We keep losing district heating and cooling work because we have no DN 200 shut-off valve of our own. I'd like a hand-operated butterfly valve, the wafer kind that gets clamped between two pipe flanges. Count on 400 a year. The water is up to 100 °C and carries rust and the odd weld bead. The valve may sit part open for months and must then still shut. The body sees 25 bar. Shut, it has to hold 20 bar from either side, tight enough for people to work on the empty pipe beyond it.

It goes between EN 1092-1 PN 25 flanges (360 mm outside, twelve M24 bolts on 310 mm) and takes the EN 558 series 16 length, 89 mm. Leave at least 160 mm of clear bore, not counting the disc and what carries it. Some customers will fit an electric actuator later, so the drive must sit on an ISO 5211 F12 face. Pits are tight: from the pipe's centreline there is 450 mm to the operating side, 230 mm to the other side and 300 mm above. Keep it under 40 kg. One person must work it against 20 bar with no more than 300 N of pull, clockwise to shut, with 60 mm of hand room to the pipe flanges. It has to stay wherever it is left, whatever the flow does, and show its position. The shaft seal must be retightened in the line with the drive still on.

Aim for a factory cost of 900 euros. We're an ordinary valve maker: machine shop with grinding, plate and sheet work, welding and a paint line, plus outside foundries, forges, heat treaters, gear cutters, moulders and the usual seal and fastener dealers.

## Design

## What 20 bar does to a DN 200 disc

The sealing circle comes out at 91.3 mm radius, so 20 bar pushes with 2 MPa x π x 91.3² = 52 kN, from either side. Each shaft bearing takes 26 kN.

The torque has three main parts:
- bearings: 52 kN x 15 mm x 0.1 = 78 Nm
- a 2 mm shaft offset, explained below: 52 kN x 2 mm = 104 Nm
- seat: about 20 N/mm (an estimate) x 574 mm x friction 0.3 x 67 mm mean lever = 231 Nm

That is about 410 Nm at worst and 335 Nm at a seat friction of 0.2, provided that pressure from behind doesn't load the seat further; with the present lip it does, as shown below. I size the drive for 400 Nm.

## Choices that shape the valve

| Question | Taken | Rejected, and why |
|---|---|---|
| Seat | thin sprung metal ring | rubber liner: the shafts pierce it, and grit cuts it when the valve stands part open |
| Shaft position | behind the seat and 2 mm off centre | behind the seat only: the lip beside the shafts would rub for the first 36° |
| Shafts | two stubs | one through shaft: a bar standing 17 mm proud of the disc's back over the 106 mm between the stubs |
| Drive | single-start worm, 44:1 | lever: 400 Nm / 300 N = 1.33 m, which no pit has |
| Worm starts | one, 4.3° lead | two: 8.6° needs a friction of about 0.09 to hold, too much to count on in grease |
| Body ring | ribbed | solid to 268 mm: about 5 kg more |

## A disc that leaves its seat

The disc's edge is a zone of a sphere of 96 mm radius, centred on the bore, level with the shafts. If the shaft axis passed through that centre, the edge would slide along the lip. With the axis 2 mm above it, opening draws the sphere back. At 10° the lift beside the shafts is 2 mm x sin 10° x 0.31 = 0.11 mm, more than the lip's 0.10 mm of stretch.

The seat is 1 mm half-hard 316 sheet with its inner edge curled forward. A ground land leaves 0.7 mm of wall. The stretch costs 0.1 / 91.3 x 193 GPa = 210 MPa in hoop. With bending I estimate a peak near 530 MPa, against 760 yield. With 20 bar from behind, though, the disc gives about 0.27 mm into the lip: 0.18 mm of stretch and 530 x 1.8 = 950 MPa, so it yields. It then also presses on the disc up to 1.8 times as hard: 78 + 104 + 1.8 x 231 = 598 Nm, or about 315 N on the rim. The lip's curl and the shafts' stiffness must be reworked until it stays elastic there and the torque is back at about 400 Nm. Hard chrome guards against galling.

The seat lies between two narrow shims of one bore, 199 mm, so the squeeze does not bend it. The front shim is 2 mm and gives; the back one is 0.5 mm and places the seat. The counter flange stands 0.5 mm clear of the body. Its four screws therefore load the stack first, and the pipe bolts close the gap until the body takes the rest.

## Carrying 26 kN at each side

The shafts are 30 mm in 70 mm long PTFE-lined bushes: 26 kN / (30 x 70) = 12 MPa. I estimate 280 MPa in the shafts, so they are strain-hardened 316 bar (515 yield), not annealed.

Three taper pins fix disc to shafts without play. Each hole is tapered through both at once, and each pin is seal-welded at the disc's face. A collar on the subshaft, between two washers, keeps the disc central within 0.10 mm.

If the pins fail, the main shaft's step meets the back-up ring and the subshaft meets the cover, so neither can blow out.

Two graphite rings seal the stem, with two O-rings in the bushing above. The gland has 7 mm of travel: about 2 to seat new rings, 5 for later. Its screws turn from the body side, under the actuator flange.

## Eleven turns, and what stops creeping back

At a wheel radius of 55 mm, 400 Nm is 7.3 kN on the teeth. With friction 0.11 in thread and thrust washer, the worm needs 7.3 kN x (16.5 x 0.195 + 10.3 x 0.11) mm = 32 Nm, or 210 N at a 150 mm rim radius. Thread and washers together hold down to a friction of about 0.045. The thread is left-handed, so clockwise shuts.

Only 90° is used, so a quadrant replaces the full wheel. Its flanks meet adjustable stop screws. At 300 N on the rim, each screw takes about 45 Nm / 4.35 mm x 55 / 36 = 16 kN (26 kN at a friction of 0.05, where the 4.35 mm becomes 2.65 mm), so the housing wall is 20 mm thick there.

The spoke is bent up, so the rim clears the pipe flanges by 78 mm. A flat spoke at hub height would leave 25 mm.

## Pieces, materials and processes at 400 a year

Patterns pay at this volume; dies for forging would not. Because of the cost aim, the body, counter flange and cover are carbon steel, not stainless.

| Pieces | Material | Process and what it asks |
|---|---|---|
| Body | cast steel | sand cast, machined, necks honed in line; draft, 6 mm walls |
| Disc | stainless 316 | sand cast, turned, bored in line; drafted bosses |
| Counter flange, cover | S235 | cut from plate, machined |
| Seat | stainless 316 | spun, ground, chromed; one thickness, easy radii |
| Main shaft, subshaft | stainless 316 | turned, ground |
| Bushing, back-up ring, gland | stainless 316 | turned; gland laser cut |
| Shims, thrust washers, cover gasket | PTFE | cut from sheet; washers turned |
| Gear housing, lid | cast iron | sand cast, bored; draft |
| Lid gasket | card | cut |
| Quadrant | ductile iron | cast, turned, broached, teeth milled |
| Worm | C45 | turned, hardened, ground |
| Worm washers | phosphor bronze | turned, faced to 3 mm |
| Input shaft | stainless 420 | turned |
| Wheel hub, spoke, rim | S235 | turned, bent, rolled; welded |
| Indicator | acetal | moulded; even walls |
| Rating plate | aluminium | laser cut |

Bushes, taper and spring pins, keys, packing, O-rings, lip seal, dowels, caps, nuts and screws are bought.

## Putting it together

1. Taper the pin holes through disc and shafts as a marked set. Press the bushes into the body.
2. Hold the disc in the bore; push in the subshaft with its inner thrust washer, then the main shaft; drive the pins, weld and dress them.
3. Fit outer thrust washer, gasket and cover, then back-up ring, packing, bushing and gland.
4. With the disc shut, lay in shim, seat and shim, and screw on the counter flange. The seat centres itself on the disc.
5. Build the gearbox: bushes, then quadrant, worm and washers together, then the input shaft from above, grease and lid.
6. Fit the keys, bolt the gearbox on, fit indicator and handwheel, set the stops, test.

## Against the brief

| Target | Verdict |
|---|---|
| Body 25 bar | to be tested; hoop stress at the 13 mm ring wall is 2.5 x 105 / 13 = 20 MPa |
| Tight at 20 bar, both ways | not met: the lip yields under pressure from behind and keeps too little stretch under pressure from the front; to be tested both ways once reworked |
| 100 °C, dirt, months part open | to be tested |
| PN 25 flanges | met: 268 mm body; necks pass the bolts by 2 mm, and the gland's boss passes the rim of a raised-face flange by 1 mm, both as drawn; the casting's tolerances must still be set to keep these gaps |
| 89 mm length | met: 89, and 88.5 tightened |
| 160 mm clear bore | met: 178 mm, at the hook of the seat's lip |
| F12 face | met: four M12 on 125 mm and an 85 mm recess that takes a 3 mm spigot; the face is 209 mm out, since at 203 mm the gland would fill the recess and its screws would end 2 mm above the face; they end 4 mm below it |
| 450 / 230 / 300 mm of room | met: 406 / 204 / 256 mm |
| Under 40 kg | met: 33 kg by summing the pieces, to be weighed |
| 300 N pull | not met: up to about 315 N against 20 bar from behind; 210 N at the 400 Nm that the reworked lip must allow, about 215 at 410 Nm |
| Clockwise shuts; position shown | clockwise met; position not met with the disc blocked, as the shaft end can yield below 300 N and the pointer then shows shut over an open disc |
| 60 mm hand room | met: 78 mm |
| Stays where left | not shown: the worm holds down to a friction of 0.045, and good grease may bring 0.05, a thin margin on a guess; to be tested well greased and under vibration, and if it creeps, the input shaft needs a brake |
| Seal retightened in line | met: 5 mm left |
| 900 euros | not costed, which must be done before release; served by the carbon steel body, spun seat, quadrant and plate parts |

Weak spots, which I accept except for the first three and the bearing lugs:
- Under 20 bar from the front the disc gives about 0.27 mm (estimate), which takes 0.08 of the 0.10 mm stretch. The lip then relies on the water pressing it inward. With people beyond it, 0.02 mm on an estimate is too little: the reworked lip and shafts must leave more stretch on this side too.
- Even with the lip reworked, worst-case torque may be a few per cent over the drive's 400 Nm, and 300 N on the rim against a stop or a blocked disc can bring about 930 Nm at a friction of 0.05, so its parts must be worked out for at least that.
- There is no torque limiter. With the disc blocked, I estimate that 380 N on the rim yields the 25 mm shaft end, and only about 230 N where good grease brings the friction down to 0.05. That can't stay: the pointer could then show shut over an open disc with people in the pipe. The shaft end must be made stronger, and the wheel pin must become a shear pin that lets go above 300 N yet before the shaft, its keys or the disc pins yield, proven on a blocked disc with a well-greased worm.
- The actuator face is only 209 mm out, so the two rear gearbox bolts come out only as the gearbox is drawn off.
- The bearing lugs inside the bore have 4.5 mm walls. They hold no pressure, but carry the inner ends of the bushes, where the shafts press hardest; that stress must be worked out before the body's pattern is ordered.
- Disc and shafts are replaced as a set.
- The shims seat fully only between pipe flanges, so the shell is tested clamped, and the counter flange's screws are retightened once the valve is out of the line.

## Lip, shafts and wheel pin still to be redrawn

The model below has none of these three changes. They hold up release, because people in the empty pipe depend on them. The shafts must be settled before the patterns for body and disc are ordered.

design.py (build123d, millimetres) builds the pieces and their assembly, and ends with product, the parts list, where each made piece names the folder of its shop programs. Its other words: bodies: what moves as one, the first standing still; joins: how the copies of a body hold; joints: a tree, each at 0 in the pose drawn; stops: copies that meet at the end of a range; couples: gears, screws, belts and cables; order: each copy with the way it comes from, and how far; show: about six seconds of the product at work; stands: false if it is held, hung or bolted down; mounted: what a wall, door or bench holds; bends: pressed aside as the other moves; yearly: how many are made in a year; spec: the ratings, loads, sizes and flows of such a product; tolerances: datums, sizes and fits that matter, by piece. Part 1 of 2:

FILE: design.py
"""Wafer type double eccentric butterfly valve, DN 200 PN 25, with worm gear and handwheel. It stands shut."""
import math

from build123d import *


# Body: y runs along the pipe from the front face, x along the shafts
FACE_R, LENGTH = 134, 89  # goes between EN 1092-1 type 11 flanges, PN 10 to 25; face to face EN 558 series 16
AXIS_Y, ECCENTRIC = 54, 2  # the two offsets: the shafts lie behind the seat and above the centre
BAND_R, BACK_RIM = 118, 10
BORE_R, BACK_BORE_R = 98, 103  # narrow at the front, where its shoulder backs the seat
RIB_W, RIB_R = 26, 133
DRAFT, CAST_FILLET = 2, 4
PAD_X, PAD_W, PAD_H, PAD_T, MOUNT_X = 181, 68, 76, 15, 209  # the mounting face is far enough out for a 3 mm spigot to clear the gland and its screws
NECK_ROOT = [(108, 55, 50, 12), (116, 55, 50, 12), (120, 50, 45, 9), (124, 48, 44, 8)]  # x, width, height, corner
LONG_NECK = NECK_ROOT + [(134, 48, 44, 8), (136.5, 51, 48, 8), (157, 51, 48, 8), (162, 60, 49, 14), (MOUNT_X - 12, 60, 49, 14)]
SHORT_NECK = [(-x, *size) for x, *size in NECK_ROOT] + [(-160, 48, 44, 8), (PAD_T - PAD_X, PAD_W, PAD_H, 6), (-PAD_X, PAD_W, PAD_H, 6)]
LUG_X, LUG_R = 91, 20  # bearing lugs in the bore
FLANGE_D, FLANGE_W, FLANGE_T = 146, 112, 12
POCKET_X, GLAND_WALL, DRAIN = 186, 6, (6, 5)  # the floor of the gland's pocket, the wall round it, and its drain, which passes under a spigot
GLAND_BOSS_X, COLLAR = POCKET_X - GLAND_WALL, (62, 51, 15, 2.7)  # behind the boss: width, height, corner, length
MOUNT_PCD, MOUNT_RECESS_D, MOUNT_RECESS = 125, 85, 6  # ISO 5211 F12, four M12
MOUNT_BOLTS = [(a * MOUNT_PCD / 8**0.5, b * MOUNT_PCD / 8**0.5) for a, b in ((1, 1), (-1, 1), (-1, -1), (1, -1))]
CLEAR = {6: 6.6, 8: 9, 12: 13.5}  # clearance holes
THREAD_DEPTH = {6: 15, 12: 16}

# Seat and counter flange
RETAINER_RIM, RETAINER_T, RECESS_R = 15, 25, 105
RETAINER_GAP = 0.5  # it stands clear of the body, so that its screws load the shims and the pipe bolts can squeeze them this much more
OPENING_R, MOUTH_R, CONE_DEPTH = 93.5, 100, 18
SCREW_R, SCREW_SINK, SCREW_SINK_D = 124, 8, 11
RETAINER_SCREWS = [(a * SCREW_R / 2**0.5, b * SCREW_R / 2**0.5) for a, b in ((1, 1), (-1, 1), (-1, -1), (1, -1))]
GASKET_T, FRONT_SHIM_T, SQUEEZE = 0.5, 2, 0.06  # the thin back shim places the seat, the thick front one gives; each is drawn as it first beds in
SHIM_BORE, SHIM_D = 199, 2 * RECESS_R - 0.3  # narrow, so that four screws seat them, and alike, so that they clamp the seat without bending it
SEAT_T, SEAT_R, LIP_R, HOOK_R, HOOK = 1, RECESS_R - 0.3, 5, 2.5, 2.2  # it centres itself on the disc before it is clamped
SEAT_STRETCH, LAND_DEPTH, CROWN_R = 0.1, 0.3, 20  # the lip is sized by grinding a land on it, crowned so that it bears in its middle
SEAT_BACK = RETAINER_T + FRONT_SHIM_T - SQUEEZE + SEAT_T
RECESS_Y = SEAT_BACK + GASKET_T - SQUEEZE

# Disc: its edge is a zone of a sphere about the bore's centre at the depth of the shafts
DISC_Y, SPHERE_R, DISC_EDGE = 20, 96, 12
EDGE_ROUND, SPHERE_TO = 1, 10  # a radius in front and a plain band behind lead it into the seat
DISC_AXIS = AXIS_Y - DISC_Y
STEP_R, STEP_H, CENTRE_HOLE_D = 45.5, 1, 7
DOME_H, CHANNEL_R, BOSS_W, BOSS_H = 32, 16, 56, 65  # with pressure from behind, the disc hangs on the backs of its bosses
BOSSES = [(46, 88), (-88, -58)]  # from and to along the shafts
PIN_D, PIN_DROP = 10, 11
PIN_L, PIN_TAPER, PIN_TIGHT, PIN_SINK_D = 60, 1 / 50, 0.03, 11.5  # ISO 2339 taper pins, driven in from behind and sunk in the bosses
WELD_GROOVE = 0.6  # round each pin in the disc's face, so that the seal weld is left when it is dressed flush
MAIN_PINS, SUB_PIN = (58, 77), -77
DISC_PINS = [(x, PIN_DROP - ECCENTRIC) for x in MAIN_PINS] + [(SUB_PIN, -ECCENTRIC)]
LIP_CENTRE_R = math.sqrt((SPHERE_R + LIP_R - SEAT_STRETCH - LAND_DEPTH) ** 2 - (AXIS_Y - SEAT_BACK + LIP_R) ** 2)

# Shafts, bearings and shaft seals
SHAFT_D, STEM_D, PLAY, SLEEVE_D, SLEEVE_L = 30, 25, 0.04, 31, 70
MAIN_FROM, MAIN_TO, SUB_FROM = 47, MOUNT_X + 58, -59
KEY_W, KEY_H, KEY_L, KEY_SINK, KEY_X = 8, 7, 50, 4, MOUNT_X + 30  # DIN 6885 A
THRUST_D, THRUST_DEPTH, WASHER_T, END_FLOAT = 40, 8, 1.5, 0.04
SETTLING = 0.06  # more float on the cover's side, which its gasket may take up
WASHER_D = (SHAFT_D + 1, THRUST_D - 0.6)
PACKING_D, PACKING_H, BACKUP_H, BUSHING_H = 35, 5, 3, 16
CORD, GROOVE_W, GROOVE_DEPTH, LEAD_IN = 2, 2.7, 1.5, 0.7  # O-rings, and the 30 degree mouth of their bores
BUSHING_GROOVES = (4.5, 11)  # outer, inner
GLAND_T, GLAND_R, GLAND_END_R, GLAND_PITCH = 10, 30, 8, 33
GLAND_X = POCKET_X + 7  # on new rings; 2 of this travel seat them, 5 are left to retighten
BUSHING_X = GLAND_X - BUSHING_H
PACKING_X = BUSHING_X - 2 * PACKING_H - BACKUP_H
SHOULDER_X, SHOULDER_ROUND = PACKING_X - 1.5, 1  # the main shaft's step lies under the back-up ring, so that it cannot blow out

# Bottom cover
COVER_T, COVER_R, COVER_END_R, COVER_PITCH, COVER_ROUND = 14.5, 32, 10, 24, 2
COVER_SCREWS = [(-COVER_PITCH, COVER_PITCH), (COVER_PITCH, -COVER_PITCH)]
EARTH_SCREW = (26, 29)
COVER_GASKET_D, GASKET_SEAT = (43, 53), 0.2
COVER_GAP = GASKET_T - SQUEEZE - GASKET_SEAT  # the cover stands clear of the pad, so that its screws load the gasket
COVER_X, SUB_COLLAR_T = -PAD_X - COVER_GAP, THRUST_DEPTH + COVER_GAP - 2 * WASHER_T - END_FLOAT - SETTLING

# Gearbox: z runs along the shaft from the mounting face, x toward the worm, y up
GEAR_OUTLINE = [(-51, 57), (-8, 68), (42, 68), (50, 66), (99, 66)]  # upper half, at the lid
GEAR_H, GEAR_DRAFT, FOOT_R, FOOT_T, FOOT_RECESS = 59.5, 1.2, 75, 10, 5
FOOT_RIB_W, FOOT_RIB_H, FOOT_LOBE_R = 24, 25, 84
ROOM_R, ROOM_FRONT, ROOM_BACK, FLOOR = 62.5, -30, 93.8, 10
HUB_BAY_R = 39  # the front wall is hollowed round the hub, and stays thick where the stop screws take the handwheel's force
BOLT_BOSS_R, BOLT_BOSS_H, HUB_BOSS_R = 11, 24, 31
LID_GASKET_T, LID_T, PANEL_T, LID_SEAT, LID_SEAT_D = 0.5, 7, 9, 5.5, 15
LID_Z = GEAR_H + LID_GASKET_T
LID_SCREWS = [(x, side * y) for x, y in ((-42, 48.5), (34, 58.5), (90, 55)) for side in (1, -1)]
DOWELS, DOWEL_D, DOWEL_L, DOWEL_SINK = [(56, 48), (56, -48)], 6, 12, 7  # they take the hub's side load on the lid
DOWEL_DEPTH, DOWEL_SLOT = DOWEL_L - DOWEL_SINK + 0.5, (7, DOWEL_D + 0.04)  # in the lid the upper dowel has a round hole, the lower a slot that points at it
PANEL_CORNER = [(21, 72), (44, 58), (102, 42), (102, 72)]  # the lid is lower at its rear corners
MARK_R, MARK_SIZE = 45, (7, 24)  # lands that the pointer is read against
PLATE_X, PLATE_SIZE, PLATE_T = 77, (33, 47), 0.8
STOP_Y, STOP_SEAT_X, STOP_SEAT_D, STOP_L = 36, -50, 26, 45  # each stop can be set 3 degrees either way
INDICATOR_Z, INDICATOR_R, INDICATOR_T, INDICATOR_WALL, POINTER_SIZE, POINTER_H, POINTER_BLEND = 70, 37, 7, 2.5, (30, 62), 7, 3

# Worm drive: 44 to 1, left-handed so that clockwise shuts; a lead of 4.3 degrees and plain thrust washers lock it
MODULE, TEETH, PRESSURE_ANGLE, BACKLASH, WORM_PITCH_R = 2.5, 44, 20, 0.2, 16.5
WHEEL_R, LEAD = MODULE * TEETH / 2, math.pi * MODULE
WORM_X, WORM_Z = WHEEL_R + WORM_PITCH_R, 39
WALL_Y, WORM_WASHER = 39, (15.1, 28, 3)  # the faces that take the worm's thrust; bore, outside and thickness
WORM_FLOAT = 0.2  # end play between the washers
WORM_L, THREAD_L, WORM_HUB_D, WORM_PIN_D, WORM_PIN_Y = 2 * (WALL_Y - WORM_WASHER[2]) - WORM_FLOAT, 36, 26, 5, 28
WORM_ROOT_R, WORM_TIP_R, WORM_GAP = WORM_PITCH_R - 1.25 * MODULE, WORM_PITCH_R + MODULE, 1.65
FACE_W, FLANK, TRAVEL = 24, 15, 90
SECTOR_R, THROAT_R = WHEEL_R + MODULE + 1, WORM_PITCH_R - MODULE
GAP_TURNS = [k * 360 / TEETH for k in range(-2, TEETH // 4 + 3)]
JOURNAL_D, HUB_R, HUB_FROM, HUB_SHOULDER, HUB_TO = 45, 28, 6, 16, 74.5
HUB_GROOVES = (11, 64.5, 72)  # their O-rings seal in housing, lid and indicator
THRUST_POCKET = (41, 2 * WALL_Y, 6.5, 24.5)  # width, length, corner, floor
INPUT_D, SPINDLE_D, UPPER_BUSH_D, LOWER_BUSH_D, BUSH_L = 20, 15, 23, 17, 15
SEAL_D, SEAL_W = 30, 5  # DIN 3760, flush with the top wall
SEAL_Y = GEAR_OUTLINE[-1][1] - SEAL_W
UPPER_BUSH_Y = SEAL_Y - 0.5 - BUSH_L
INPUT_FROM, INPUT_SHOULDER, INPUT_TO, LOWER_BORE_END = -54, 40, 163, 55.5

# Handwheel: heights from the valve's shaft
RIM_R, TUBE_D, TUBE_WALL, RIM_Y, WHEEL_POSE = 150, 16, 2, 246, 26.5
SPOKE_W, SPOKE_T, SPOKE_FLAT, SPOKE_BEND_R, SPOKE_Y, SPOKE_HOLE_D = 70, 5, 72, 6, 185, 30.6
WHEEL_HUB_D, WHEEL_HUB_Y, SPIGOT_D, WHEEL_BORE_DEPTH, WHEEL_PIN_D, WHEEL_PIN_Y = 40, 125, 30, 40, 6, 145
SPOKE_RISE = (RIM_R - SPOKE_FLAT, RIM_Y - SPOKE_Y - SPOKE_T / 2)
SPOKE_ANGLE = math.degrees(math.atan2(SPOKE_RISE[1], SPOKE_RISE[0]))
SPOKE_ARM = math.hypot(*SPOKE_RISE) - TUBE_D / 2 - 0.05
SPOKE_SAG = (RIM_R - math.sqrt(RIM_R**2 - SPOKE_W**2 / 4)) * math.cos(math.radians(SPOKE_ANGLE)) + 0.2
WORM_GROOVE_Z = LEAD * (90 - WHEEL_POSE) / 360  # a turn of the thread stands in the quadrant's first gap

UP = (Align.CENTER, Align.CENTER, Align.MIN)


def across_shaft(x):
    """The plane square to the shafts at x, in the body's coordinates."""
    return Plane((x, AXIS_Y, ECCENTRIC), x_dir=(0, 1, 0), z_dir=(1, 0, 0))


def turned(profile):
    """A piece revolved about z from its half section [(r, z), ...]."""
    with BuildPart() as piece:
        with BuildSketch(Plane.XZ):
            Polygon(*profile, align=None)
        revolve(axis=Axis.Z)
    return piece.part


def ring(bore, outside, height):
    with BuildPart() as piece:
        with BuildSketch():
            Circle(outside / 2)
            Circle(bore / 2, mode=Mode.SUBTRACT)
        extrude(amount=height)
    return piece.part


def groove(r, z, inside=False):
    """The room of an O-ring groove in a face of radius r."""
    floor = r + GROOVE_DEPTH if inside else r - GROOVE_DEPTH
    return Pos(0, 0, z - GROOVE_W / 2) * ring(*((2 * r - 2, 2 * floor) if inside else (2 * floor, 2 * r + 2)), GROOVE_W)


def diamond(r, end_r, pitch):
    """A rounded diamond along x: tangents from a middle circle to two end circles."""
    lean = math.degrees(math.acos((r - end_r) / pitch))
    a, b = Vector(r, 0).rotate(Axis.Z, lean), Vector(pitch, 0) + Vector(end_r, 0).rotate(Axis.Z, lean)
    with BuildSketch() as outline:
        with BuildLine():
            ThreePointArc((b.X, -b.Y), (pitch + end_r, 0), b)
            Line(b, a)
            ThreePointArc(a, (0, r), (-a.X, a.Y))
            Line((-a.X, a.Y), (-b.X, b.Y))
            ThreePointArc((-b.X, b.Y), (-pitch - end_r, 0), -b)
            Line(-b, -a)
            ThreePointArc(-a, (0, -r), (a.X, -a.Y))
            Line((a.X, -a.Y), (b.X, -b.Y))
        make_face()
    return outline.sketch


def neck(rows):
    """A neck through its sections, drafted both ways from the parting."""
    with BuildPart() as piece:
        for x, width, height, corner in rows:
            w, h = width / 2, height / 2
            edge = h - w * math.tan(math.radians(DRAFT))
            with BuildSketch(across_shaft(x)) as section:
                Polygon((w, -edge), (w, edge), (0, h), (-w, edge), (-w, -edge), (0, -h), align=None)
                fillet([v for v in section.vertices() if abs(v.X) > 1], corner)
        loft(ruled=True)
    return piece.part


def body_casting(stock=0):
    """Ring, ribs and necks, with stock on both pipe faces."""
    slope = math.tan(math.radians(DRAFT))
    front, back, rim = RETAINER_RIM - stock, LENGTH + stock, LENGTH - BACK_RIM
    band = lambda y: BAND_R + (y - RETAINER_RIM) * slope
    with BuildPart() as body:
        with BuildSketch() as section:
            Polygon((0, front), (band(front), front), (band(rim - 3), rim - 3), (FACE_R, rim), (FACE_R - (back - rim) * slope, back), (0, back), align=None)
            fillet(section.vertices().sort_by_distance((BAND_R, rim))[0], CAST_FILLET)
        revolve(axis=Axis.Y)
        with BuildSketch(Plane.XZ.offset(-rim - 1)) as ribs:
            Circle(band(rim + 1) - 0.3)
            for angle in (45, -45):
                RectangleRounded(2 * RIB_R, RIB_W, CAST_FILLET, rotation=angle)
            fillet([v for v in ribs.vertices() if math.hypot(v.X, v.Y) < band(back)], CAST_FILLET)
        extrude(amount=rim + 1 - front, taper=DRAFT)
        add([neck(LONG_NECK), neck(SHORT_NECK)])
        with BuildSketch():
            Polygon((0, front), (BORE_R + (AXIS_Y - front) * slope, front), (BORE_R, AXIS_Y), (BORE_R + (BACK_BORE_R - BORE_R) * (back - AXIS_Y) / (LENGTH - AXIS_Y), back), (0, back), align=None)
        revolve(axis=Axis.Y, mode=Mode.SUBTRACT)
        lug = turned([(0, LUG_X - 2), (LUG_R - 2, LUG_X), (LUG_R, LUG_X + 2), (LUG_R, BORE_R - 3), (LUG_R + 2, BORE_R + 6), (0, BORE_R + 6)])
        add([across_shaft(0) * lug, across_shaft(0) * Rot(180, 0, 0) * lug])
    return body.part


def flange_outline():
    with BuildSketch() as outline:
        Circle(FLANGE_D / 2)
        Rectangle(FLANGE_W, FLANGE_D, mode=Mode.INTERSECT)
    return outline.sketch


def gland_outline(grow=0):
    return Rot(0, 0, 90) * diamond(GLAND_R + grow, GLAND_END_R + grow, GLAND_PITCH)


def make_body():
    with BuildPart() as body:
        add(body_casting())
        with BuildSketch(across_shaft(MOUNT_X)):
            add(flange_outline())
            with Locations(*MOUNT_BOLTS):
                Circle(CLEAR[12] / 2, mode=Mode.SUBTRACT)
        extrude(amount=-FLANGE_T)
        with BuildSketch(across_shaft(GLAND_BOSS_X)):
            add(gland_outline(1 + GLAND_WALL))
        extrude(amount=MOUNT_X - FLANGE_T - GLAND_BOSS_X)
        with BuildSketch(across_shaft(GLAND_BOSS_X)):
            RectangleRounded(*COLLAR[:3])
        extrude(amount=-COLLAR[3])
        with BuildSketch(across_shaft(POCKET_X)):
            add(gland_outline(1))
        extrude(amount=MOUNT_X - POCKET_X, mode=Mode.SUBTRACT)
        with Locations(Plane.XZ.offset(-RETAINER_RIM)):
            Hole(RECESS_R, RECESS_Y - RETAINER_RIM)
            with Locations(*RETAINER_SCREWS):
                Hole(3, THREAD_DEPTH[6])
        with Locations(across_shaft(MOUNT_X)):
            CounterBoreHole(SLEEVE_D / 2, MOUNT_RECESS_D / 2, MOUNT_RECESS, MOUNT_X + PAD_X)
            Box(DRAIN[0], FLANGE_D, DRAIN[1], align=(Align.CENTER, Align.MAX, Align.MAX), mode=Mode.SUBTRACT)
        with Locations(across_shaft(POCKET_X)):
            CounterSinkHole(PACKING_D / 2, PACKING_D / 2 + LEAD_IN, POCKET_X - PACKING_X, 60)
            with Locations((0, GLAND_PITCH), (0, -GLAND_PITCH)):
                Hole(CLEAR[6] / 2, GLAND_WALL)
        with Locations(across_shaft(-PAD_X)):
            Hole(THRUST_D / 2, THRUST_DEPTH)
            Hole(COVER_GASKET_D[1] / 2 + 0.15, GASKET_SEAT)
            with Locations(*COVER_SCREWS):
                Hole(4, PAD_T + 6)
            with Locations(EARTH_SCREW):
                Hole(3, PAD_T + 6)
    return body.part


RETAINER_RIM_T = RETAINER_RIM - RETAINER_GAP
RETAINER_FRONT = [(FACE_R - 1, 0), (FACE_R, 1), (FACE_R, RETAINER_RIM_T)]
RETAINER_SPIGOT = [(RECESS_R - 0.05, RETAINER_RIM_T), (RECESS_R - 0.05, RETAINER_T - 0.5), (RECESS_R - 0.55, RETAINER_T)]
RETAINER_BORE = [(OPENING_R + 2, RETAINER_T), (OPENING_R, RETAINER_T - 2), (OPENING_R, CONE_DEPTH), (MOUTH_R, 0)]


def make_counter_flange():
    with BuildPart() as flange:
        add(turned(RETAINER_FRONT + RETAINER_SPIGOT + RETAINER_BORE))
        with Locations(Plane.XY.rotated((180, 0, 0))), Locations(*RETAINER_SCREWS):
            CounterBoreHole(CLEAR[6] / 2, SCREW_SINK_D / 2, SCREW_SINK)
    return flange.part


LAND_WAY = Vector(LIP_CENTRE_R, SEAT_BACK - LIP_R - AXIS_Y).normalized()  # from the sphere's centre
CROWN_CENTRE = Vector(LIP_CENTRE_R, 0) + LAND_WAY * (CROWN_R + LAND_DEPTH - LIP_R)
LAND = [(p.X, p.Y) for p in (CROWN_CENTRE - LAND_WAY.rotate(Axis.Z, turn) * CROWN_R for turn in range(12, -13, -1))]


def make_seat():  # half-hard 316 sheet (ASTM A666, yield 760)
    """A flat ring whose inner edge curls forward and ends in a small hook; the shut disc stretches this lip. It is hard chromed against galling."""
    r = LIP_CENTRE_R - LIP_R
    with BuildPart() as seat:
        with BuildSketch(Plane.XZ):
            with BuildLine():
                for t in (0, SEAT_T):
                    CenterArc((r - HOOK_R, 0), HOOK_R + t, -90, 90)
                    CenterArc((LIP_CENTRE_R, 0), LIP_R - t, 90, 90)
                Line((r - HOOK_R, -HOOK_R), (r - HOOK_R, -HOOK_R - SEAT_T))
                Polyline((LIP_CENTRE_R, LIP_R), (SEAT_R, LIP_R), (SEAT_R, LIP_R - SEAT_T), (LIP_CENTRE_R, LIP_R - SEAT_T))
            make_face()
        revolve(axis=Axis.Z)
        split(bisect_by=Plane.XY.offset(-HOOK))
        with BuildSketch(Plane.XZ):
            with BuildLine():
                RadiusArc(LAND[0], LAND[-1], CROWN_R)
                Polyline(LAND[-1], (0, LAND[-1][1]), (0, LAND[0][1]), LAND[0])
            make_face()
        revolve(axis=Axis.Z, mode=Mode.SUBTRACT)
    return seat.part


def make_front_shim():
    return ring(SHIM_BORE, SHIM_D, FRONT_SHIM_T)


def make_back_shim():
    return ring(SHIM_BORE, SHIM_D, GASKET_T)


def edge_r(z):
    """The disc's radius at z behind its face."""
    return math.sqrt(SPHERE_R**2 - (DISC_AXIS - z) ** 2)


ROUND_CENTRE = Vector(math.sqrt((SPHERE_R - EDGE_ROUND) ** 2 - (DISC_AXIS - EDGE_ROUND) ** 2), EDGE_ROUND)
SPHERE_FROM = DISC_AXIS - (DISC_AXIS - EDGE_ROUND) * SPHERE_R / (SPHERE_R - EDGE_ROUND)

def disc_blank():
    """The domed plate and its two bosses; a channel between them lets one boring bar pass through both."""
    start, end = (edge_r(SPHERE_FROM), SPHERE_FROM), (edge_r(SPHERE_TO), SPHERE_TO)
    with BuildPart() as disc:
        with BuildSketch(Plane.YZ):
            with BuildLine():
                Polyline((0, DOME_H), (0, -STEP_H), (STEP_R - STEP_H, -STEP_H), (STEP_R, 0), (ROUND_CENTRE.X, 0))
                RadiusArc((ROUND_CENTRE.X, 0), start, -EDGE_ROUND)
                RadiusArc(start, end, -SPHERE_R)
                Line(end, (end[0], DISC_EDGE))
                TangentArc((0, DOME_H), (end[0], DISC_EDGE), tangent=(1, 0))
            make_face()
        revolve(axis=Axis.Z)
        with BuildSketch(Plane.XY.offset(DISC_EDGE)):
            for start, end in BOSSES:
                with Locations(((start + end) / 2, -ECCENTRIC)):
                    RectangleRounded(end - start, BOSS_W, 8)
        bosses = extrude(amount=BOSS_H - DISC_EDGE, taper=1.2, mode=Mode.PRIVATE)
        add(bosses)
        fillet(disc.edges().group_by(Axis.Z)[-1], 3)
        fillet([edge for wire in disc.faces().sort_by_distance((0, 0, DOME_H))[0].inner_wires() for edge in wire.edges()], 2.5)
        channel = Cylinder(CHANNEL_R, 2 * BOSSES[0][0] + 40, rotation=(0, 90, 0), mode=Mode.PRIVATE)
        add(Pos(0, -ECCENTRIC, DISC_AXIS) * channel - bosses, mode=Mode.SUBTRACT)
    return disc.part


def pin_r(z):
    """The radius of a pin's hole at z behind the disc's face."""
    return (PIN_D + PIN_TAPER * z) / 2


def pin_hole():
    """Cut in one pass through disc and shaft, clamped together"""
    return turned([(0, 0), (pin_r(0), 0), (pin_r(PIN_L), PIN_L), (0, PIN_L)])


def make_disc():
    with BuildPart() as disc:
        add(disc_blank())
        with Locations((0, 0, -STEP_H)):
            Cone(CENTRE_HOLE_D / 2, 0, CENTRE_HOLE_D / 2, align=UP, mode=Mode.SUBTRACT)
        with Locations(Plane((0, -ECCENTRIC, DISC_AXIS), z_dir=(1, 0, 0))):
            Hole(SHAFT_D / 2, SPHERE_R)
        with Locations(*DISC_PINS):
            add(pin_hole(), mode=Mode.SUBTRACT)
            Cone(PIN_D / 2 + WELD_GROOVE, 0, PIN_D / 2 + WELD_GROOVE, align=UP, mode=Mode.SUBTRACT)
            with Locations((0, 0, BOSS_H)):
                Hole(PIN_SINK_D / 2, BOSS_H - PIN_L)
    return disc.part


JOURNAL_R, STEM_R = (SHAFT_D - PLAY) / 2, (STEM_D - PLAY) / 2
MAIN_L, JOURNAL_L = MAIN_TO - MAIN_FROM, SHOULDER_X - MAIN_FROM


def make_main_shaft():
    with BuildPart() as shaft:
        Cylinder(JOURNAL_R, JOURNAL_L, align=UP)
        Cylinder(STEM_R, MAIN_L, align=UP)
        ends = shaft.edges().filter_by(GeomType.CIRCLE).group_by(Axis.Z)
        chamfer(ends[0] + ends[-1], 1)
        fillet(shaft.edges().filter_by_position(Axis.Z, JOURNAL_L - 0.1, JOURNAL_L + 0.1).filter_by(GeomType.CIRCLE).sort_by(SortBy.RADIUS)[0], SHOULDER_ROUND)
        for side in (1, -1):
            with BuildSketch(Plane((0, side * (STEM_D / 2 - KEY_SINK), KEY_X - MAIN_FROM), x_dir=(0, 0, 1), z_dir=(0, side, 0))):
                SlotOverall(KEY_L, KEY_W)
            extrude(amount=KEY_H, mode=Mode.SUBTRACT)
        with Locations(*[Plane((-DISC_AXIS, -PIN_DROP, x - MAIN_FROM), z_dir=(1, 0, 0)) for x in MAIN_PINS]):
            add(pin_hole(), mode=Mode.SUBTRACT)
    return shaft.part


SUB_END = SUB_FROM - COVER_X - WASHER_T - END_FLOAT / 2 - SETTLING  # the subshaft's length
SUB_PROFILE = [(JOURNAL_R - 1, 0), (JOURNAL_R, 1), (JOURNAL_R, SUB_END - SUB_COLLAR_T), (THRUST_D / 2 - 0.5, SUB_END - SUB_COLLAR_T), (THRUST_D / 2 - 0.5, SUB_END)]


def make_subshaft():
    with BuildPart() as shaft:
        add(turned([(0, 0), *SUB_PROFILE, (0, SUB_END)]))
        with Locations(Plane((-DISC_AXIS, 0, SUB_FROM - SUB_PIN), z_dir=(1, 0, 0))):
            add(pin_hole(), mode=Mode.SUBTRACT)
    return shaft.part


def make_thrust_washer():
    return ring(*WASHER_D, WASHER_T)


def cover_outline():
    return Rot(0, 0, -45) * diamond(COVER_R, COVER_END_R, COVER_PITCH * 2**0.5)


def make_cover():
    with BuildPart() as cover:
        with BuildSketch():
            add(cover_outline())
            with Locations(*COVER_SCREWS):
                Circle(CLEAR[8] / 2, mode=Mode.SUBTRACT)
        extrude(amount=COVER_T)
        fillet(cover.faces().sort_by(Axis.Z)[0].outer_wire().edges(), COVER_ROUND)
    return cover.part


def make_cover_gasket():
    return ring(*COVER_GASKET_D, GASKET_T)


FOLLOWER_D = (STEM_D + 0.2, PACKING_D - 0.1)  # bore and outside of back-up ring and bushing


def make_backup_ring():
    return ring(*FOLLOWER_D, BACKUP_H)


def make_seal_bushing():
    with BuildPart() as bushing:
        add(ring(*FOLLOWER_D, BUSHING_H))
        chamfer(bushing.edges().filter_by(GeomType.CIRCLE), 0.3)
        add([groove(PACKING_D / 2, BUSHING_GROOVES[0]), groove(STEM_D / 2, BUSHING_GROOVES[1], inside=True)], mode=Mode.SUBTRACT)
    return bushing.part


def make_gland():
    with BuildPart() as gland:
        with BuildSketch():
            add(gland_outline())
            Circle(STEM_D / 2 + 0.5, mode=Mode.SUBTRACT)
        extrude(amount=GLAND_T)
        with Locations((0, GLAND_PITCH), (0, -GLAND_PITCH)):
            Hole(3, GLAND_T)
    return gland.part


def gear_outline(grow=0):
    with BuildSketch() as outline:
        Polygon(*[(x, -y) for x, y in GEAR_OUTLINE], *GEAR_OUTLINE[::-1], align=None)
        fillet(outline.vertices(), 5)
        if grow:
            offset(amount=grow)
    return outline.sketch


def room_outline():
    """The gear room: round the quadrant, with a bay for the worm and one for the hub."""
    with BuildSketch() as room:
        Circle(ROOM_R)
        with Locations((ROOM_FRONT, 0)):
            Rectangle(ROOM_R, 2 * ROOM_R, align=(Align.MAX, Align.CENTER), mode=Mode.SUBTRACT)
        Rectangle(ROOM_BACK, 2 * WALL_Y - 3, align=(Align.MIN, Align.CENTER))
        fillet([v for v in room.vertices() if v.X > 0 and abs(v.Y) > 1], 7)
        fillet(room.vertices().group_by(Axis.X)[0], 20)
        Circle(HUB_BAY_R)
        fillet(room.vertices().sort_by_distance((ROOM_FRONT, 0))[:2], 7)
    return room.sketch


def housing_casting(stock=0):
    """Foot, ribs and box, with stock on the foot, the rim and the hub's boss."""
    top = GEAR_H + stock
    with BuildPart() as room:
        with BuildSketch(Plane.XY.offset(top).rotated((180, 0, 0))):
            add(room_outline())
        extrude(amount=top - FLOOR, taper=GEAR_DRAFT)
        fillet(room.edges().group_by(Axis.Z)[0], CAST_FILLET)
    with BuildPart() as housing:
        with BuildSketch(Plane.XY.offset(-stock)):
            add(gear_outline(top * math.tan(math.radians(GEAR_DRAFT))))
        extrude(amount=top + stock, taper=GEAR_DRAFT)
        with BuildSketch(Plane.XY.offset(-stock)):
            Circle(FOOT_R)
        extrude(amount=FOOT_T + stock, taper=DRAFT)
        for angle in (135, 225):
            for z, reach, width in ((-stock, FOOT_LOBE_R, FOOT_RIB_W + 1), (FOOT_T + 2, FOOT_LOBE_R - 0.5, FOOT_RIB_W), (FOOT_RIB_H, FOOT_R - 3, FOOT_RIB_W - 3)):
                with BuildSketch(Plane.XY.offset(z).rotated((0, 0, angle))):
                    RectangleRounded(reach, width, 8, align=(Align.MIN, Align.CENTER))
            loft(ruled=True)
        for angle, wall in ((90, GEAR_OUTLINE[1][1]), (180, -GEAR_OUTLINE[0][0]), (270, GEAR_OUTLINE[1][1])):
            for z, reach, width in ((FOOT_T - 1, FOOT_R - 1.5, FOOT_RIB_W), (FOOT_RIB_H, wall + 2, FOOT_RIB_W - 3)):
                with BuildSketch(Plane.XY.offset(z).rotated((0, 0, angle))):
                    Rectangle(reach, width, align=(Align.MIN, Align.CENTER))
            loft()
        add(room.part, mode=Mode.SUBTRACT)
        with Locations((0, 0, FLOOR - 1)):
            Cone(HUB_BOSS_R + 3, HUB_BOSS_R, HUB_SHOULDER + stock - FLOOR + 1, align=UP)
            with Locations(*MOUNT_BOLTS):
                Cone(BOLT_BOSS_R + 1, BOLT_BOSS_R, BOLT_BOSS_H - FLOOR + 1, align=UP)
    return housing.part


def make_gear_housing():
    with BuildPart() as housing:
        add(housing_casting())
        with Locations((0, 0, HUB_SHOULDER)):
            CounterSinkHole(JOURNAL_D / 2, JOURNAL_D / 2 + LEAD_IN, HUB_SHOULDER, 60)
        Hole(MOUNT_RECESS_D / 2, FOOT_RECESS)
        with Locations(*MOUNT_BOLTS):
            Hole(6, THREAD_DEPTH[12])
        with Locations(*[(x, y, GEAR_H) for x, y in LID_SCREWS]):
            Hole(3, THREAD_DEPTH[6] - 3)
        with Locations(*[(x, y, GEAR_H) for x, y in DOWELS]):
            Hole(DOWEL_D / 2, DOWEL_SINK)
        with BuildSketch(Plane.XY.offset(THRUST_POCKET[3])), Locations((WORM_X, 0)):
            RectangleRounded(*THRUST_POCKET[:3])
        extrude(amount=GEAR_H, mode=Mode.SUBTRACT)
        with Locations(Plane((WORM_X, 0, WORM_Z), z_dir=(0, 1, 0))):
            Hole(LOWER_BUSH_D / 2, LOWER_BORE_END)
            for d, floor in ((INPUT_D + 0.5, 0), (UPPER_BUSH_D, UPPER_BUSH_Y), (SEAL_D, SEAL_Y)):
                with Locations((0, 0, floor)):
                    Cylinder(d / 2, FOOT_R, align=UP, mode=Mode.SUBTRACT)
        with Locations(*[Plane((STOP_SEAT_X, y, WORM_Z), z_dir=(-1, 0, 0)) for y in (STOP_Y, -STOP_Y)]):
            Hole(5, ROOM_FRONT - STOP_SEAT_X + 2)
            Cylinder(STOP_SEAT_D / 2, 10, align=UP, mode=Mode.SUBTRACT)
    return housing.part


def make_lid_gasket():
    with BuildPart() as gasket:
        with BuildSketch():
            add(gear_outline())
            add(room_outline(), mode=Mode.SUBTRACT)
            with Locations((WORM_X, 0)):
                RectangleRounded(*THRUST_POCKET[:3], mode=Mode.SUBTRACT)
            with Locations(*LID_SCREWS, *DOWELS):
                Circle(CLEAR[6] / 2, mode=Mode.SUBTRACT)
        extrude(amount=LID_GASKET_T)
    return gasket.part


def lid_casting(stock=0):
    """A plate with a raised panel, with stock underneath."""
    with BuildPart() as lid:
        with BuildSketch(Plane.XY.offset(-stock)):
            add(gear_outline())
        extrude(amount=PANEL_T + stock, taper=DRAFT)
        fillet(lid.edges().group_by(Axis.Z)[-1], 2)
        with BuildSketch(Plane.XY.offset(LID_T)):
            Polygon(*PANEL_CORNER, align=None)
            mirror(about=Plane.XZ)
        extrude(amount=PANEL_T, taper=-20, mode=Mode.SUBTRACT)
        with BuildSketch(Plane.XY.offset(PANEL_T)), PolarLocations(MARK_R, 3, 90, 270):
            RectangleRounded(*MARK_SIZE, 1.5)
        extrude(amount=1, taper=20)
    return lid.part


def make_lid():
    with BuildPart() as lid:
        add(lid_casting())
        with Locations(Plane.XY.rotated((180, 0, 0))):
            CounterSinkHole(JOURNAL_D / 2, JOURNAL_D / 2 + LEAD_IN, GEAR_H, 60)
        with Locations(*[(x, y, PANEL_T) for x, y in LID_SCREWS]):
            CounterBoreHole(CLEAR[6] / 2, LID_SEAT_D / 2, PANEL_T - LID_SEAT)
        with Locations(DOWELS[0]):
            Hole(DOWEL_D / 2, DOWEL_DEPTH)
        with BuildSketch(), Locations(DOWELS[1]):
            SlotOverall(*DOWEL_SLOT, rotation=90)
        extrude(amount=DOWEL_DEPTH, mode=Mode.SUBTRACT)
    return lid.part


def make_rating_plate():
    with BuildPart() as plate:
        with BuildSketch():
            RectangleRounded(*PLATE_SIZE, 3)
        extrude(amount=PLATE_T)
    return plate.part


def sector_casting(stock=0):
    """The quadrant's web; its two straight flanks meet the stop screws."""
    with BuildPart() as sector:
        with BuildSketch(Plane.XY.offset(WORM_Z)) as outline:
            Circle(SECTOR_R + 3)
            with Locations((-FLANK, FLANK)):
                Rectangle(2 * WHEEL_R, 2 * WHEEL_R, align=(Align.MIN, Align.MAX), mode=Mode.INTERSECT)
            Circle(HUB_R + 4)
            fillet([v for v in outline.vertices() if math.hypot(v.X, v.Y) < WHEEL_R and (abs(v.X + FLANK) < 0.01 or abs(v.Y - FLANK) < 0.01)], 3)
        extrude(amount=FACE_W / 2 + stock, both=True, taper=GEAR_DRAFT)
    return sector.part


def flank_point(side, height, z):
    """The tooth flank that the worm's thread generates as it rolls by, at z from the middle plane; height runs from 0 at the root to 1 above the rim."""
    x = (1 - height) * math.sqrt(WORM_TIP_R**2 - z**2) + height * (WORM_X - SECTOR_R)  # from the worm's axis
    r, flank = math.hypot(x, z), math.tan(math.radians(PRESSURE_ANGLE))
    thread = side * (LEAD / 4 + BACKLASH / 2 + (WORM_PITCH_R - r) * flank) - MODULE / 2 * math.atan2(z, x)
    contact = (x - WORM_PITCH_R) / (side * flank * x / r - MODULE / 2 * z / r**2)
    return Vector(WORM_X - x, contact, z).rotate(Axis.Z, math.degrees((thread - contact) / WHEEL_R))


def root_point(z):
    """The bottom of the round root between two flanks."""
    a, b = flank_point(1, 0, z), flank_point(-1, 0, z)
    return (a + b) / 2 + (a - b).rotate(Axis.Z, 90) * 0.4


def tooth_gap():
    """One gap about +x; it curves round the worm, which bears along a line across the face."""
    sections, heights = [], [0, 0.25, 0.5, 0.75, 1]
    for z in [k * (FACE_W + 1) / 8 for k in range(-4, 5)]:
        a, b = ([flank_point(side, height, z) for height in heights] for side in (1, -1))
        flanks = [Edge.make_spline(points, parameters=heights) for points in (a, b[::-1])]
        sections.append(Wire([Edge.make_three_point_arc(b[0], root_point(z), a[0]), flanks[0], Edge.make_line(a[-1], b[-1]), flanks[1]]))
    return Pos(0, 0, WORM_Z) * Solid.make_loft(sections)


HUB_JOURNAL_R = JOURNAL_D / 2 - 0.05
QUADRANT_LOWER = [(HUB_JOURNAL_R - 0.5, HUB_FROM), (HUB_JOURNAL_R, HUB_FROM + 1), (HUB_JOURNAL_R, HUB_SHOULDER), (HUB_R, HUB_SHOULDER), (HUB_R, WORM_Z - FACE_W / 2)]
QUADRANT_UPPER = [(HUB_R, WORM_Z + FACE_W / 2), (HUB_R, LID_Z - 0.4), (HUB_JOURNAL_R, LID_Z - 0.4), (HUB_JOURNAL_R, HUB_TO - 1), (HUB_JOURNAL_R - 0.5, HUB_TO)]
KEYWAYS = (KEY_W + 0.06, STEM_D + 6.6)  # DIN 6885, sliding fit D10


def make_quadrant():
    with BuildPart() as quadrant:
        add(sector_casting())
        Cylinder(SECTOR_R, HUB_TO, align=UP, mode=Mode.INTERSECT)
        with Locations((0, 0, WORM_Z)):
            Torus(WORM_X, THROAT_R, rotation=(0, 0, 135), mode=Mode.SUBTRACT)
        gap = tooth_gap()
        add([Rot(0, 0, -turn) * gap for turn in GAP_TURNS], mode=Mode.SUBTRACT)
        add(turned([(0, HUB_FROM), *QUADRANT_LOWER, *QUADRANT_UPPER, (0, HUB_TO)]))
        add([groove(JOURNAL_D / 2, z) for z in HUB_GROOVES], mode=Mode.SUBTRACT)
        Hole(STEM_D / 2, HUB_TO)
        Box(*KEYWAYS, HUB_TO, align=UP, mode=Mode.SUBTRACT)
    return quadrant.part


WORM_HALF = [(WORM_TIP_R, THREAD_L / 2 - 3), (WORM_HUB_D / 2, THREAD_L / 2), (WORM_HUB_D / 2, WORM_L / 2)]
WORM_PROFILE = [(r, -z) for r, z in WORM_HALF[::-1]] + WORM_HALF


def make_worm():
    top = WORM_GAP / 2 + (WORM_TIP_R + 0.3 - WORM_ROOT_R) * math.tan(math.radians(PRESSURE_ANGLE))
    with BuildPart() as turn:
        with BuildSketch(Plane.XZ):
            Polygon((WORM_ROOT_R, -WORM_GAP / 2), (WORM_TIP_R + 0.3, -top), (WORM_TIP_R + 0.3, top), (WORM_ROOT_R, WORM_GAP / 2), align=None)
        sweep(path=Edge.make_helix(LEAD, LEAD, WORM_PITCH_R, lefthand=True), is_frenet=True)
    with BuildPart() as worm:
        add(turned([(0, -WORM_L / 2), *WORM_PROFILE, (0, WORM_L / 2)]), rotation=(0, 0, 90))
        for k in range(-3, 3):
            add(Pos(0, 0, WORM_GROOVE_Z + k * LEAD) * turn.part, mode=Mode.SUBTRACT)
        Hole(SPINDLE_D / 2, WORM_L)
        with Locations(Plane((0, 0, WORM_PIN_Y), z_dir=(1, 0, 0))):
            Hole(WORM_PIN_D / 2, WORM_HUB_D)
    return worm.part


def make_worm_washer():  # faced on both sides, since its thickness sets the worm's end play
    return ring(*WORM_WASHER)


SPINDLE_R, INPUT_R = (SPINDLE_D - PLAY) / 2, (INPUT_D - PLAY) / 2
INPUT_LOWER = [(SPINDLE_R - 1, INPUT_FROM), (SPINDLE_R, INPUT_FROM + 1), (SPINDLE_R, INPUT_SHOULDER), (INPUT_R - 0.7, INPUT_SHOULDER), (INPUT_R, INPUT_SHOULDER + 2)]
INPUT_UPPER = [(INPUT_R, INPUT_TO - 1), (INPUT_R - 1, INPUT_TO)]


def make_input_shaft():  # 420 bar, bought quenched and tempered
    with BuildPart() as shaft:
        add(turned([(0, INPUT_FROM), *INPUT_LOWER, *INPUT_UPPER, (0, INPUT_TO)]))
        for z, d in ((WORM_PIN_Y, WORM_PIN_D), (WHEEL_PIN_Y, WHEEL_PIN_D)):
            with Locations(Plane((0, 0, z), z_dir=(1, 0, 0))):
                Hole(d / 2, INPUT_D)
    return shaft.part


def indicator_form(wall=0):
    """A round cap with a raised pointer; with wall, the room inside it."""
    with BuildPart() as form:
        with BuildSketch():
            Circle(INDICATOR_R - wall)
        extrude(amount=INDICATOR_T - wall, taper=DRAFT)
        fillet(form.edges().group_by(Axis.Z)[-1], 2 - 0.6 * wall)
        with BuildSketch(Plane.XY.offset(INDICATOR_T - wall)):
            add(diamond(POINTER_SIZE[0] / 2 - 0.8 * wall, 4 - 0.8 * wall, POINTER_SIZE[1] / 2 - 4), rotation=90)
        extrude(amount=POINTER_H, taper=10)
        fillet(form.edges().group_by(Axis.Z)[-1], 1 - 0.2 * wall)
        fillet(form.faces().filter_by(Axis.Z).sort_by(Axis.Z)[1].inner_wires()[0].edges(), POINTER_BLEND + 0.6 * wall)
    return form.part


def make_indicator():
    r, top = JOURNAL_D / 2, INDICATOR_T + POINTER_H - 1
    with BuildPart() as indicator:
        # a plain collar is pushed over the hub's top O-ring, which holds it and keeps rain out, and two lugs stand in the keyways
        add(turned([(r + LEAD_IN, 0), (r + 1.7, 0), (r + 1.9, top), (r + 0.05, top), (r + 0.2, 1)]))
        add(indicator_form(), mode=Mode.INTERSECT)
        with BuildSketch(Plane.XY.offset(-1)), GridLocations(0, KEYWAYS[1] - 2.4, 1, 2):
            Rectangle(KEY_W - 0.5, 1.6)
        extrude(amount=top + 1, taper=-0.6)
        add(indicator_form() - indicator_form(INDICATOR_WALL))
    return indicator.part


def make_rim():
    """A rolled tube, butt-welded at its seam."""
    with BuildPart() as rim:
        with BuildSketch(Plane.XZ), Locations((RIM_R, 0)):
            Circle(TUBE_D / 2)
            Circle(TUBE_D / 2 - TUBE_WALL, mode=Mode.SUBTRACT)
        revolve(axis=Axis.Z, revolution_arc=359.9)
    return rim.part

def make_spoke():
    """A flat bar along x, bent up at both ends, which are cut to the curve of the rim."""
    bend = Vector(SPOKE_FLAT, 0, SPOKE_T / 2)
    way = Vector(1, 0, 0).rotate(Axis.Y, -SPOKE_ANGLE)
    end = bend + way * SPOKE_ARM
    with BuildPart() as spoke:
        with BuildSketch(Plane.XZ):
            with BuildLine():
                FilletPolyline((-end.X, end.Z), (-bend.X, bend.Z), (bend.X, bend.Z), (end.X, end.Z), radius=SPOKE_BEND_R + SPOKE_T / 2)
            trace(line_width=SPOKE_T)
        extrude(amount=SPOKE_W / 2, both=True)
        with BuildSketch(Plane(end, x_dir=way, z_dir=way.cross(Vector(0, 1, 0)))):
            with BuildLine():
                ThreePointArc((-SPOKE_SAG, SPOKE_W / 2), (0, 0), (-SPOKE_SAG, -SPOKE_W / 2))
                Polyline((-SPOKE_SAG, -SPOKE_W / 2), (1, -SPOKE_W), (1, SPOKE_W), (-SPOKE_SAG, SPOKE_W / 2))
            make_face()
        corners = extrude(amount=SPOKE_T, both=True, mode=Mode.PRIVATE)
        add([corners, Rot(0, 0, 180) * corners], mode=Mode.SUBTRACT)
        Hole(SPOKE_HOLE_D / 2, 2 * SPOKE_T)
    return spoke.part


WHEEL_HUB_H = SPOKE_Y - WHEEL_HUB_Y
WHEEL_HUB_PROFILE = [(WHEEL_HUB_D / 2 - 1, 0), (WHEEL_HUB_D / 2, 1), (WHEEL_HUB_D / 2, WHEEL_HUB_H), (SPIGOT_D / 2, WHEEL_HUB_H),
                     (SPIGOT_D / 2, WHEEL_HUB_H + SPOKE_T + 2), (SPIGOT_D / 2 - 1, WHEEL_HUB_H + SPOKE_T + 3)]


def make_wheel_hub():
    with BuildPart() as hub:
        add(turned([(0, 0), *WHEEL_HUB_PROFILE, (0, WHEEL_HUB_PROFILE[-1][1])]))
        Hole(INPUT_D / 2, WHEEL_BORE_DEPTH)
        with Locations(Plane((0, 0, WHEEL_PIN_Y - WHEEL_HUB_Y), z_dir=(1, 0, 0))):
            Hole(WHEEL_PIN_D / 2, WHEEL_HUB_D)
    return hub.part


# Bought parts
def hexagon(flats, height):
    with BuildPart() as piece:
        with BuildSketch():
            RegularPolygon(flats / 2, 6, major_radius=False)
        extrude(amount=height)
        add(turned([(0, 0), (flats / 2, 0), (0.6 * flats, 0.06 * flats), (0.6 * flats, height - 0.06 * flats), (flats / 2, height), (0, height)]), mode=Mode.INTERSECT)
    return piece.part


def make_screw(d, length, head=None, socket=None):
    """A shank along -z with a head, a hexagon socket (flats, depth), or both."""
    with BuildPart() as screw:
        add(turned([(0, -length), (d / 2 - 0.6, -length), (d / 2, 0.6 - length), (d / 2, 0), (0, 0)]))
        if head:
            add(head)
        if socket:
            with BuildSketch(screw.faces().sort_by(Axis.Z)[-1]):
                RegularPolygon(socket[0] / 2, 6, major_radius=False)
            extrude(amount=-socket[1], mode=Mode.SUBTRACT)
    return screw.part


def make_socket_screw(d, length):
    r, flats = {6: (5, 5), 8: (6.5, 6)}[d]
    return make_screw(d, length, turned([(0, 0), (r, 0), (r, 0.9 * d), (r - 0.1 * d, d), (0, d)]), (flats, 0.55 * d))


def make_hexagon_screw(d, length):
    return make_screw(d, length, hexagon(*{6: (10, 4), 12: (18, 7.5)}[d]))


def make_lock_nut():
    with BuildPart() as nut:
        add(hexagon(16, 8.4))
        Hole(5, 10)
    return nut.part


def make_nut_cap():
    with BuildPart() as cap:
        Cylinder(10.5, 18.5, align=UP)
        fillet(cap.edges().group_by(Axis.Z)[-1], 10)
        Cylinder(12.5, 6, align=UP)
        with BuildSketch():
            RegularPolygon(8, 6, major_radius=False)
        extrude(amount=8.4, mode=Mode.SUBTRACT)
        Hole(5.5, 15)
    return cap.part


def make_o_ring(bore):
    with BuildPart() as o_ring:
        Torus((bore + CORD) / 2, CORD / 2)
    return o_ring.part


def make_key():
    with BuildPart() as key:
        with BuildSketch():
            SlotOverall(KEY_L, KEY_W)
        extrude(amount=KEY_H)
    return key.part


def make_dowel():
    with BuildPart() as dowel:
        Cylinder(DOWEL_D / 2, DOWEL_L, align=UP)
        chamfer(dowel.edges().filter_by(GeomType.CIRCLE), 0.6)
    return dowel.part


def make_spring_pin(d, length):
    with BuildPart() as pin:
        with Locations((0, 0, -length / 2)):
            Cylinder(d / 2, length)
            chamfer(pin.edges().filter_by(GeomType.CIRCLE), {5: 1, 6: 1.3}[d], 0.1 * d)
            Cylinder(0.3 * d, length, mode=Mode.SUBTRACT)
        with Locations((0, -d / 2, -length / 2)):
            Box(0.12 * d, d, length, mode=Mode.SUBTRACT)
    return pin.part


def make_taper_pin():
    """Its small end is seal-welded to the disc's face and dressed flush."""
    small, large = pin_r(0) + PIN_TIGHT / 2, pin_r(PIN_L) + PIN_TIGHT / 2
    with BuildPart() as pin:
        Cone(small, large, PIN_L, align=UP)
        chamfer(pin.edges().filter_by(GeomType.CIRCLE), 0.4)
    return pin.part


def make_shaft_seal():
    """Its closed side is at the top, and its lip lies on the shaft."""
    r, outside = INPUT_D / 2, SEAL_D / 2
    return turned([(outside - 1.3, 0), (outside, 0), (outside, SEAL_W - 0.5), (outside - 0.5, SEAL_W), (r + 1, SEAL_W), (r + 1, SEAL_W - 1.5),
                   (r, 1.4), (r + 1, 0.3), (r + 2, 0.3), (r + 2, SEAL_W - 1.4), (outside - 1.3, SEAL_W - 1.4)])


CENTRE_Z, SHAFT_Z = FACE_R, FACE_R + ECCENTRIC
WORM_AT = (MOUNT_X + WORM_Z, AXIS_Y + WORM_X, SHAFT_Z)
FLIP = Rot(180, 0, 0)


def in_bore(y, x=0, down=0):
    """z along the pipe."""
    return Location((x, y, CENTRE_Z - down), (-90, 0, 0))


def on_shaft(x, back=0, up=0):
    """z along the shafts, toward the gearbox."""
    return Pos(0, back, CENTRE_Z + up) * across_shaft(x).location


def on_input(height):
    """z up the input shaft, turned as the handwheel stands."""
    return Pos(WORM_AT) * Location((0, 0, height), (0, 0, WHEEL_POSE))


def on_stop(x, y):
    """z out of the gearbox's front wall."""
    return Location((MOUNT_X + WORM_Z, AXIS_Y + x, SHAFT_Z + y), (90, 0, 0))


if __name__ == "__main__":
    washer, pin, key = make_thrust_washer(), make_taper_pin(), make_key()
    sleeve, packing = ring(SHAFT_D, SLEEVE_D, SLEEVE_L), ring(STEM_D, PACKING_D, PACKING_H)
    assembly = Compound(children=[
        Location((0, 0, CENTRE_Z)) * make_body(),  # Body-1
        in_bore(0) * make_counter_flange(),  # Counter flange-1
        *[in_bore(SCREW_SINK, x, y) * FLIP * make_socket_screw(6, 20) for x, y in RETAINER_SCREWS],  # Flange screw
        in_bore(SEAT_BACK - LIP_R) * make_seat(),  # Seat-1
        in_bore(SEAT_BACK - SQUEEZE / 2) * make_back_shim(),  # Back shim-1
        in_bore(RETAINER_T - SQUEEZE / 2) * make_front_shim(),  # Front shim-1
        in_bore(DISC_Y) * make_disc(),  # Disc-1
        *[in_bore(DISC_Y, x, y) * pin for x, y in DISC_PINS],  # Disc pin
        on_shaft(MAIN_FROM) * make_main_shaft(),  # Main shaft-1
        on_shaft(SUB_FROM) * FLIP * make_subshaft(),  # Subshaft-1
        *[on_shaft(x) * sleeve for x in (LUG_X, -LUG_X - SLEEVE_L)],  # Shaft bearing
        *[on_shaft(x) * washer for x in (THRUST_DEPTH - WASHER_T - PAD_X, COVER_X)],  # Thrust washer
        on_shaft(COVER_X - SQUEEZE / 2) * make_cover_gasket(),  # Cover gasket-1
        on_shaft(COVER_X - COVER_T) * make_cover(),  # Cover-1
        *[on_shaft(COVER_X - COVER_T, y, z) * FLIP * make_socket_screw(8, 30) for y, z in COVER_SCREWS],  # Cover screw
        on_shaft(-PAD_X, *EARTH_SCREW) * FLIP * make_socket_screw(6, 10),  # Earthing screw-1
        on_shaft(PACKING_X) * make_backup_ring(),  # Back-up ring-1
        *[on_shaft(PACKING_X + BACKUP_H + k * PACKING_H) * packing for k in range(2)],  # Packing ring
        on_shaft(BUSHING_X) * make_seal_bushing(),  # Seal bushing-1
        on_shaft(BUSHING_X + BUSHING_GROOVES[0]) * make_o_ring(PACKING_D - 2 * GROOVE_DEPTH),  # Outer O-ring-1
        on_shaft(BUSHING_X + BUSHING_GROOVES[1]) * make_o_ring(STEM_D),  # Inner O-ring-1
        on_shaft(GLAND_X) * make_gland(),  # Gland-1
        *[on_shaft(GLAND_BOSS_X, 0, z) * FLIP * make_hexagon_screw(6, 25) for z in (GLAND_PITCH, -GLAND_PITCH)],  # Gland screw
        *[Location((KEY_X, AXIS_Y, SHAFT_Z), (turn, 0, 0)) * Pos(0, 0, STEM_D / 2 - KEY_SINK) * key for turn in (0, 180)],  # Key
        on_shaft(MOUNT_X) * make_gear_housing(),  # Gear housing-1
        *[on_shaft(MOUNT_X - FLANGE_T, y, z) * FLIP * make_hexagon_screw(12, 25) for y, z in MOUNT_BOLTS],  # Mounting bolt
        on_shaft(MOUNT_X) * make_quadrant(),  # Quadrant-1
        *[on_shaft(MOUNT_X + z) * make_o_ring(JOURNAL_D - 2 * GROOVE_DEPTH) for z in HUB_GROOVES],  # Hub O-ring
        *[on_shaft(MOUNT_X + GEAR_H - DOWEL_SINK, y, z) * make_dowel() for y, z in DOWELS],  # Lid dowel
        on_shaft(MOUNT_X + GEAR_H) * make_lid_gasket(),  # Lid gasket-1
        on_shaft(MOUNT_X + LID_Z) * make_lid(),  # Lid-1
        *[on_shaft(MOUNT_X + LID_Z + LID_SEAT, y, z) * make_hexagon_screw(6, 16) for y, z in LID_SCREWS],  # Lid screw
        on_shaft(MOUNT_X + LID_Z + PANEL_T, PLATE_X) * make_rating_plate(),  # Rating plate-1
        on_shaft(MOUNT_X + INDICATOR_Z) * make_indicator(),  # Indicator-1
        *[on_stop(-FLANK - STOP_L, y) * make_screw(10, STOP_L, socket=(5, 6)) for y in (-STOP_Y, STOP_Y)],  # Stop screw
        *[on_stop(STOP_SEAT_X, y) * make_lock_nut() for y in (-STOP_Y, STOP_Y)],  # Lock nut
        *[on_stop(STOP_SEAT_X, y) * make_nut_cap() for y in (-STOP_Y, STOP_Y)],  # Nut cap
        on_input(0) * make_worm(),  # Worm-1
        on_input(0) * make_input_shaft(),  # Input shaft-1
        on_input(WORM_PIN_Y) * Location((WORM_HUB_D / 2, 0, 0), (0, 90, 0)) * make_spring_pin(WORM_PIN_D, WORM_HUB_D),  # Worm pin-1
